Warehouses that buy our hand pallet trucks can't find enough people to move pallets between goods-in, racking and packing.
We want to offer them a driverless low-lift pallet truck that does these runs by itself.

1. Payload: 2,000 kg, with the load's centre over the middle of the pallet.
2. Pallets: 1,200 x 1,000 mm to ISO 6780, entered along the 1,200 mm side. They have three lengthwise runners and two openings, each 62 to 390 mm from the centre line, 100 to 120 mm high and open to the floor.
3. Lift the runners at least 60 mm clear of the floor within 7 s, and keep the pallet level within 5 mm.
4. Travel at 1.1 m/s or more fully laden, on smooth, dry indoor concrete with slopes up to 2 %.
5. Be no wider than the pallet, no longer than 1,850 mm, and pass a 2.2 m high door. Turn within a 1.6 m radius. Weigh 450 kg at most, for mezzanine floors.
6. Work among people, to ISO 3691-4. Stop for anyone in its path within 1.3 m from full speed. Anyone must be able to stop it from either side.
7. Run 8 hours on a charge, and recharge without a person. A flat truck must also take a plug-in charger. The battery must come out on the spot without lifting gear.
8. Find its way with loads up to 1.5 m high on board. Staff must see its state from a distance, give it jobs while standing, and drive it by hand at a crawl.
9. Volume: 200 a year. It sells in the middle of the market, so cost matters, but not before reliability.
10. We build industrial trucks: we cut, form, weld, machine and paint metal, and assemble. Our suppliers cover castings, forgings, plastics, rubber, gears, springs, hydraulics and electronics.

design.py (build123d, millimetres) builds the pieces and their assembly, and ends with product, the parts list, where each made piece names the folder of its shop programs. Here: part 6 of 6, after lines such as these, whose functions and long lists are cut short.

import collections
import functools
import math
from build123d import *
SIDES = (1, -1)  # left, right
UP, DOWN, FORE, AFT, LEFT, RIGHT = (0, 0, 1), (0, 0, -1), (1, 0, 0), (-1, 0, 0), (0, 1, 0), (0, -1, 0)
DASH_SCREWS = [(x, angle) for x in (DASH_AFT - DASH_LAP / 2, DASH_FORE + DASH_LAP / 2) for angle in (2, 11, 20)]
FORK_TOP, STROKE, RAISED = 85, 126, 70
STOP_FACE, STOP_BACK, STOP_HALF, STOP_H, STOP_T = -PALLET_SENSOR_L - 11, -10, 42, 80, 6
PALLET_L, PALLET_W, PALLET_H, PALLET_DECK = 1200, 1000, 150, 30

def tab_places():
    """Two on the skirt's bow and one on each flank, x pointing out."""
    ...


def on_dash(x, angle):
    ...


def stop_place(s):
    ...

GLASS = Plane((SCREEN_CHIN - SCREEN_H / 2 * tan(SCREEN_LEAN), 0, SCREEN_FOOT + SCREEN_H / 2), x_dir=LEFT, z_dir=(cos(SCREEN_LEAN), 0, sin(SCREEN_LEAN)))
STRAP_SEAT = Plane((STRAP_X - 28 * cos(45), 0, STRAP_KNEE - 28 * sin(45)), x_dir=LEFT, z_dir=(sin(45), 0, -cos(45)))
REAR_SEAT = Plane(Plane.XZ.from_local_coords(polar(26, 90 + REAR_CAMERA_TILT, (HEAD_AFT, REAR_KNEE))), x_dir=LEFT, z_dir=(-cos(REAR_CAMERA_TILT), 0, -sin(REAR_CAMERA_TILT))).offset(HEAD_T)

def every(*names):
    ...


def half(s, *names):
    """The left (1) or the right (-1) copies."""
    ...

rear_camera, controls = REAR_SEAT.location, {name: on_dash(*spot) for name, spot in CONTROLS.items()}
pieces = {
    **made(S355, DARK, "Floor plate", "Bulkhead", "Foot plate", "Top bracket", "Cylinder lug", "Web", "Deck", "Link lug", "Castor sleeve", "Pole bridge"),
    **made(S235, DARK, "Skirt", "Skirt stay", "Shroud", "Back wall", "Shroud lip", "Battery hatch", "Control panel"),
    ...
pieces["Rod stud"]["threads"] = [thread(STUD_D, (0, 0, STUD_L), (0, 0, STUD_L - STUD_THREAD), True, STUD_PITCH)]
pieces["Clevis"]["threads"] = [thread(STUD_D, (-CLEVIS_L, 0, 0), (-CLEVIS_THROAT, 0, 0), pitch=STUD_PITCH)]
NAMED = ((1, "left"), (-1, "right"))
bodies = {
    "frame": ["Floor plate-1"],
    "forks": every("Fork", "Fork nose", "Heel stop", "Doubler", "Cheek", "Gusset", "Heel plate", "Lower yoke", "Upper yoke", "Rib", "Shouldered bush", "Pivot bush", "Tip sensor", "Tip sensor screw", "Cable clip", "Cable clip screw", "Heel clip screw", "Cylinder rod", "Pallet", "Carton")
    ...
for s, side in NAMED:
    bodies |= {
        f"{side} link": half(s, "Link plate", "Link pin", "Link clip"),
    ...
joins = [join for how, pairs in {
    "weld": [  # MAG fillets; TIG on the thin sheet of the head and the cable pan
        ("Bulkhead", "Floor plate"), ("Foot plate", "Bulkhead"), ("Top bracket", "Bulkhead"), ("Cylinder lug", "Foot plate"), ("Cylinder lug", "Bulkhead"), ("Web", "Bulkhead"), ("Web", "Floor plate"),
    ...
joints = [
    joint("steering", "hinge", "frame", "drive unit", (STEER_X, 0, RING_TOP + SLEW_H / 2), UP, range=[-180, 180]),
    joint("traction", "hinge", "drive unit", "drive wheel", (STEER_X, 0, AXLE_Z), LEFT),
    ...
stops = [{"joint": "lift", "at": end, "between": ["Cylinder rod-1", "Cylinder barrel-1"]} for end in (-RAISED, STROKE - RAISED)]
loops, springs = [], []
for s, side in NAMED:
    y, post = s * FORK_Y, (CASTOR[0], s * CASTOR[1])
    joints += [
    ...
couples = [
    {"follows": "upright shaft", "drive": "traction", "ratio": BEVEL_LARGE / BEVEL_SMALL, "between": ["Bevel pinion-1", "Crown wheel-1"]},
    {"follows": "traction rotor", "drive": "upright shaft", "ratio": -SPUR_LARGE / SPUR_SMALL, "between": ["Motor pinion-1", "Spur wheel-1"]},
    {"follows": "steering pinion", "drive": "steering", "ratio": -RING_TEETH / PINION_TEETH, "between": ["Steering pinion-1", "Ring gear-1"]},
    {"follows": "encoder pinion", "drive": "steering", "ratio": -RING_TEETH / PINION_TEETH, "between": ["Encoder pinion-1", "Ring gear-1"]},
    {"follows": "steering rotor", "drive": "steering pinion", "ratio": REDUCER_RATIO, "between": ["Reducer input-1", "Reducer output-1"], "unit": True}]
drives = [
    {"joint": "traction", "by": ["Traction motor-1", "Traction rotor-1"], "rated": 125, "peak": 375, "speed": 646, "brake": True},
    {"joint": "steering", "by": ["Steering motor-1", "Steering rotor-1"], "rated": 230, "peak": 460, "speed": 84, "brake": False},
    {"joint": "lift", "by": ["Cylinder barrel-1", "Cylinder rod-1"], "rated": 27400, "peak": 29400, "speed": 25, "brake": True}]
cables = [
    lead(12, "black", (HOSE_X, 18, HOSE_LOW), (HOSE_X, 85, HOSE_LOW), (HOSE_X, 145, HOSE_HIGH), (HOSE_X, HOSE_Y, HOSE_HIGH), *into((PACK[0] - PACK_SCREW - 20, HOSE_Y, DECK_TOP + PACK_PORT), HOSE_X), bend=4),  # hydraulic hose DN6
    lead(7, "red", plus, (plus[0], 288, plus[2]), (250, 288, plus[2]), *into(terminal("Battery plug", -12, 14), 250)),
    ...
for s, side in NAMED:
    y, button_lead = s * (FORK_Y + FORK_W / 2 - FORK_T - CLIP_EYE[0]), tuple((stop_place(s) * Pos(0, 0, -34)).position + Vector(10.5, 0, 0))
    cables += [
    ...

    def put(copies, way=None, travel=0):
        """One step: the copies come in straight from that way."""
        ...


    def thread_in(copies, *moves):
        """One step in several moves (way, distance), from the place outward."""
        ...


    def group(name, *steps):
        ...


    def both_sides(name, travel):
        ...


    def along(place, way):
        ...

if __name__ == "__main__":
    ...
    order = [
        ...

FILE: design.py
        group("drive", put("Gear housing"), put("Housing dowel", UP, 20), put("Oil plug", LEFT, 60), put("Filler plug", RIGHT, 30), put("@upright shaft", UP, 140), put("Bearing shim", UP, 40), put("Bearing retainer", UP, 40), put("Retainer screw", UP, 50),
              put("Spur wheel", UP, 40), put("Spur washer", UP, 20), put("Spur screw", UP, 30), put("@wheel shaft", RIGHT, 160), put("Carrier screw", RIGHT, 140),
              put("@wheel", RIGHT, 120), put("Wheel screw", RIGHT, 60), put("Housing lid", UP, 30), put("Ring gear", UP, 30), put("Housing screw", UP, 50), put("Motor seal", UP, 20), put(every("Slewing inner ring", "Slewing outer ring"), UP, 20),
              put("Motor seat", UP, 20), put("Zero flag", UP, 20), put("Seat screw", UP, 70), put("Breather", UP, 70), put("@steering plate", UP, 110), put("Slewing screw", UP, 200),
              put("@traction motor", UP, 250), put("Motor screw", UP, 200), put("Zero switch", UP, 180), put("Zero switch screw", UP, 180)),
        put("@drive", UP, 560), put("Drive plate screw", UP, 240),

        put(every("Battery plug", "Main contactor", "Charge relay", "Fuse holder", "Pump contactor", "Traction drive"), FORE, 360), put(every("Precharge relay", "Socket relay"), FORE, 360), thread_in(every("Steering drive", "Return bar"), (FORE, 45), (UP, 190)), put("Wall unit screw", FORE, 360),
        group("power pack", put("Power pack"), put("Pressure sensor", AFT, 20)), put("@power pack", UP, 350), put("Power pack screw", UP, 230), put(["Cable clamp-2"], FORE, 360), put("Wall clamp screw", FORE, 360),
        group("cable pan", put("Cable pan"), put("Pan drum", UP, 20), put("Pan rim", UP, 90)), put("@cable pan", UP, 100), put("Pan screw", UP, 100), put(["Cable clamp-1"], UP, 100), put("Pan clamp screw", UP, 100),
        group("battery tray", put("Battery tray"), put(every("Computer", "Safety controller", "Converter 24 V", "Converter 12 V", "Standoff"), FORE, 30), put("Tray unit screw", FORE, 80), put("IO board", FORE, 70), put("Board screw", FORE, 70)),
        put("@battery tray", UP, 60), put("Tray screw", UP, 200), put("Pole bridge", UP, 200), put("Bridge screw", UP, 200), put("Pole dowel", UP, 30),

        group("shroud", put("Shroud"), put("Back wall", AFT, 20), put("Shroud lip", UP, 20), *[put(half(s, "Stop button"), along(stop_place(s), UP), 150) for s in SIDES],
              *[thread_in(half(s, "Stop button nut"), (-along(stop_place(s), UP), 50), (FORE, 120)) for s in SIDES], put("Gland", UP, 40), thread_in("Gland nut", (DOWN, 20), (FORE, 180))),
        put("@shroud", UP, 680), put("Shroud screw", AFT, 40),
        # With the shroud down, the leads are drawn out through its openings and connected outside.
        put("Pallet sensor", AFT, 40), put("Pallet sensor screw", AFT, 60),
        group("control panel", put("Control panel"), *[step for (name, place), copy in zip(controls.items(), every("Control nut")) for step in (put(name, along(place, UP), 100), put([copy], -along(place, UP), 100))]),
        put("@control panel", LEFT, 120), *[put([copy], along(on_dash(*spot), UP), 100) for copy, spot in zip(every("Control panel screw"), DASH_SCREWS)],

        group("screen", put("Screen case"), thread_in("Display", (-GLASS.z_dir, 10), (AFT, 160)), put("Card reader", RIGHT, 30), thread_in("Card reader nut", (LEFT, 20), (AFT, 90)), put("Screen grommet", DOWN, 20)),
        *[group(f"{side} angle", put(half(s, "Screen angle")), put(half(s, "Angle nut")[::2], FORE, 40), put(half(s, "Angle nut")[1::2], (0, -s, 0), 70)) for s, side in NAMED],
        group("screen back", put("Screen back"), put("Port nut", FORE, 20), put("Port cover", AFT, 20), put("Port screw", AFT, 20), *[put(f"@{side} angle", FORE, 40) for _, side in NAMED], put("Screen angle screw", AFT, 20)),
        group("speaker panel", put("Speaker panel"), thread_in("Strap nut", (UP, 5), (AFT, 30)), thread_in("Front camera nut", (DOWN, 5), (AFT, 30)), put("Speaker", AFT, 50), put("Front camera", UP, 20), put("Front camera screw", UP, 50)),
        group("floor camera", put("Camera strap"), put("Floor camera", STRAP_SEAT.z_dir, 60), thread_in("Floor camera screw", (-STRAP_SEAT.z_dir, 70))),
        group("dome", put("Tilt bracket"), put("Dome camera", FORE, 20), put("Dome screw", AFT, 120)),
        group("fork camera", put("Camera bracket"), thread_in("Bracket nut", (AFT, 5), (DOWN, 30)), put("Fork camera", REAR_SEAT.z_dir, 40), put("Fork camera screw", -REAR_SEAT.z_dir, 60)),
        group("head", put("Head frame"), *both_sides("Head side", 20), thread_in("Head nut", (UP, 5), (FORE, 110)), thread_in("Lidar nut", (DOWN, 5), (FORE, 60)),
              *[thread_in(half(s, "Tilt nut"), ((0, -s, 0), 5), (FORE, 60)) for s in SIDES], put("Head grommet", AFT, 20), *both_sides("Lamp", 30), *[thread_in(half(s, "Lamp nut"), ((0, -s, 0), 15), (FORE, 120)) for s in SIDES], put("@fork camera", AFT, 20), put("Bracket screw", FORE, 160),
              put("Head hub", FORE, 110), put("Hub screw", DOWN, 20), put("@speaker panel", FORE, 60), put("@floor camera", DOWN, 30), put("Strap screw", DOWN, 110), put("Lidar", UP, 20), put("Lidar screw", UP, 80),
              put("@dome", FORE, 80), *both_sides("Tilt screw", 90)),
        group("pole", put("Pole"), put("Pole foot", DOWN, 30), put("Pole cap", UP, 20), put("Pole nut", FORE, 100)), put("@pole", UP, 150), *[thread_in(half(s, "Pole screw"), (UP, 120), ((0, s, 0), 450)) for s in SIDES],
        put("@screen back", FORE, 420), put("Screen back screw", FORE, 400), put("@screen", FORE, 420), *both_sides("Screen screw", 300), put("@head", FORE, 420), *[thread_in(every("Head screw")[k::2], (DOWN, 22), ((0, s, 0), 450)) for k, s in enumerate(SIDES)],
        {**put("Cable tie"), "in_place": "tied"},

        # Battery, hatch, cover and handle go on last, and come off with all else in place. The columns also draw downward, with the truck on stands, which frees the cylinder's pins.
        put("Battery", AFT, 300), put("Battery screw", FORE, 220), put("Battery hatch", AFT, 30), put("Hatch screw", AFT, 30), put("Handle spacer", UP, 50),
        group("cover", put("Cover"), put("Cover tab", DOWN, 60)), thread_in("@cover", (UP, 45), (FORE, 340)), *[put([copy], along(place, FORE), 80) for copy, place in zip(every("Cover screw"), tab_places())],
        group("handle hood", put("Handle hood"), put("Jog stick", UP, 20), put("Jog stick nut", DOWN, 80)),
        group("handle", put("Handle base"), put("Handle grommet", UP, 80), put("Bar block", UP, 80), put("Bar block screw", FORE, 30), put("@handle hood", UP, 80), put("Hood screw", UP, 60),
              put("Handlebar", LEFT, 400), put("Bar set screw", AFT, 60), *[put(half(s, "Grip", "Grip collar", "Grip cap"), (0, s, 0), 150) for s in SIDES]),
        thread_in("@handle", (UP, 20), (FORE, 260)), put("Handle screw", UP, 110),
        put("Pallet", UP, 1800), put(half(1, "Carton"), UP, 1800), put(half(-1, "Carton"), UP, 1400)]

    ON_FLOOR = PALLET_H - PALLET_DECK - FORK_TOP - RAISED  # the lift at which the pallet stands on its runners
    product = {
        "name": "Autonomous pallet truck",
        "yearly": 200,
        "pieces": pieces, "bodies": bodies, "joins": joins, "joints": joints, "stops": stops, "loops": loops, "couples": couples, "springs": springs, "drives": drives, "cables": cables, "order": order,
        "rolls": {"along": FORE, "driven_by": "traction", "wheels": [["traction", "Tyre-1"]] + [[f"{side} {wheel}", half(s, piece)[0]] for s, side in NAMED for wheel, piece in (("roller", "Load roller"), ("castor wheel", "Castor wheel"))]},
        "tools": [{"on": "Fork-1", "at": (STOP_FACE - 600, 0, FORK_TOP + RAISED), "payload_kg": 2000}],
        "carries": [{"on": every("Fork"), "newtons": 19620}],
        "spec": {"grams": 370000, "size": [None, 850, None], "volts": 51.2, "watts": 330, "run_hours": 8},
        "show": [
            {"move": {"lift": ON_FLOOR}, "seconds": 0.6}, {"move": {"lift": STROKE - RAISED}, "seconds": 1.2}, {"move": {"traction": 360}, "seconds": 2},
            {"move": {"steering": 90}, "seconds": 0.9}, {"move": {"steering": 0}, "seconds": 0.7}, {"move": {"lift": ON_FLOOR}, "seconds": 1.2}],
    }
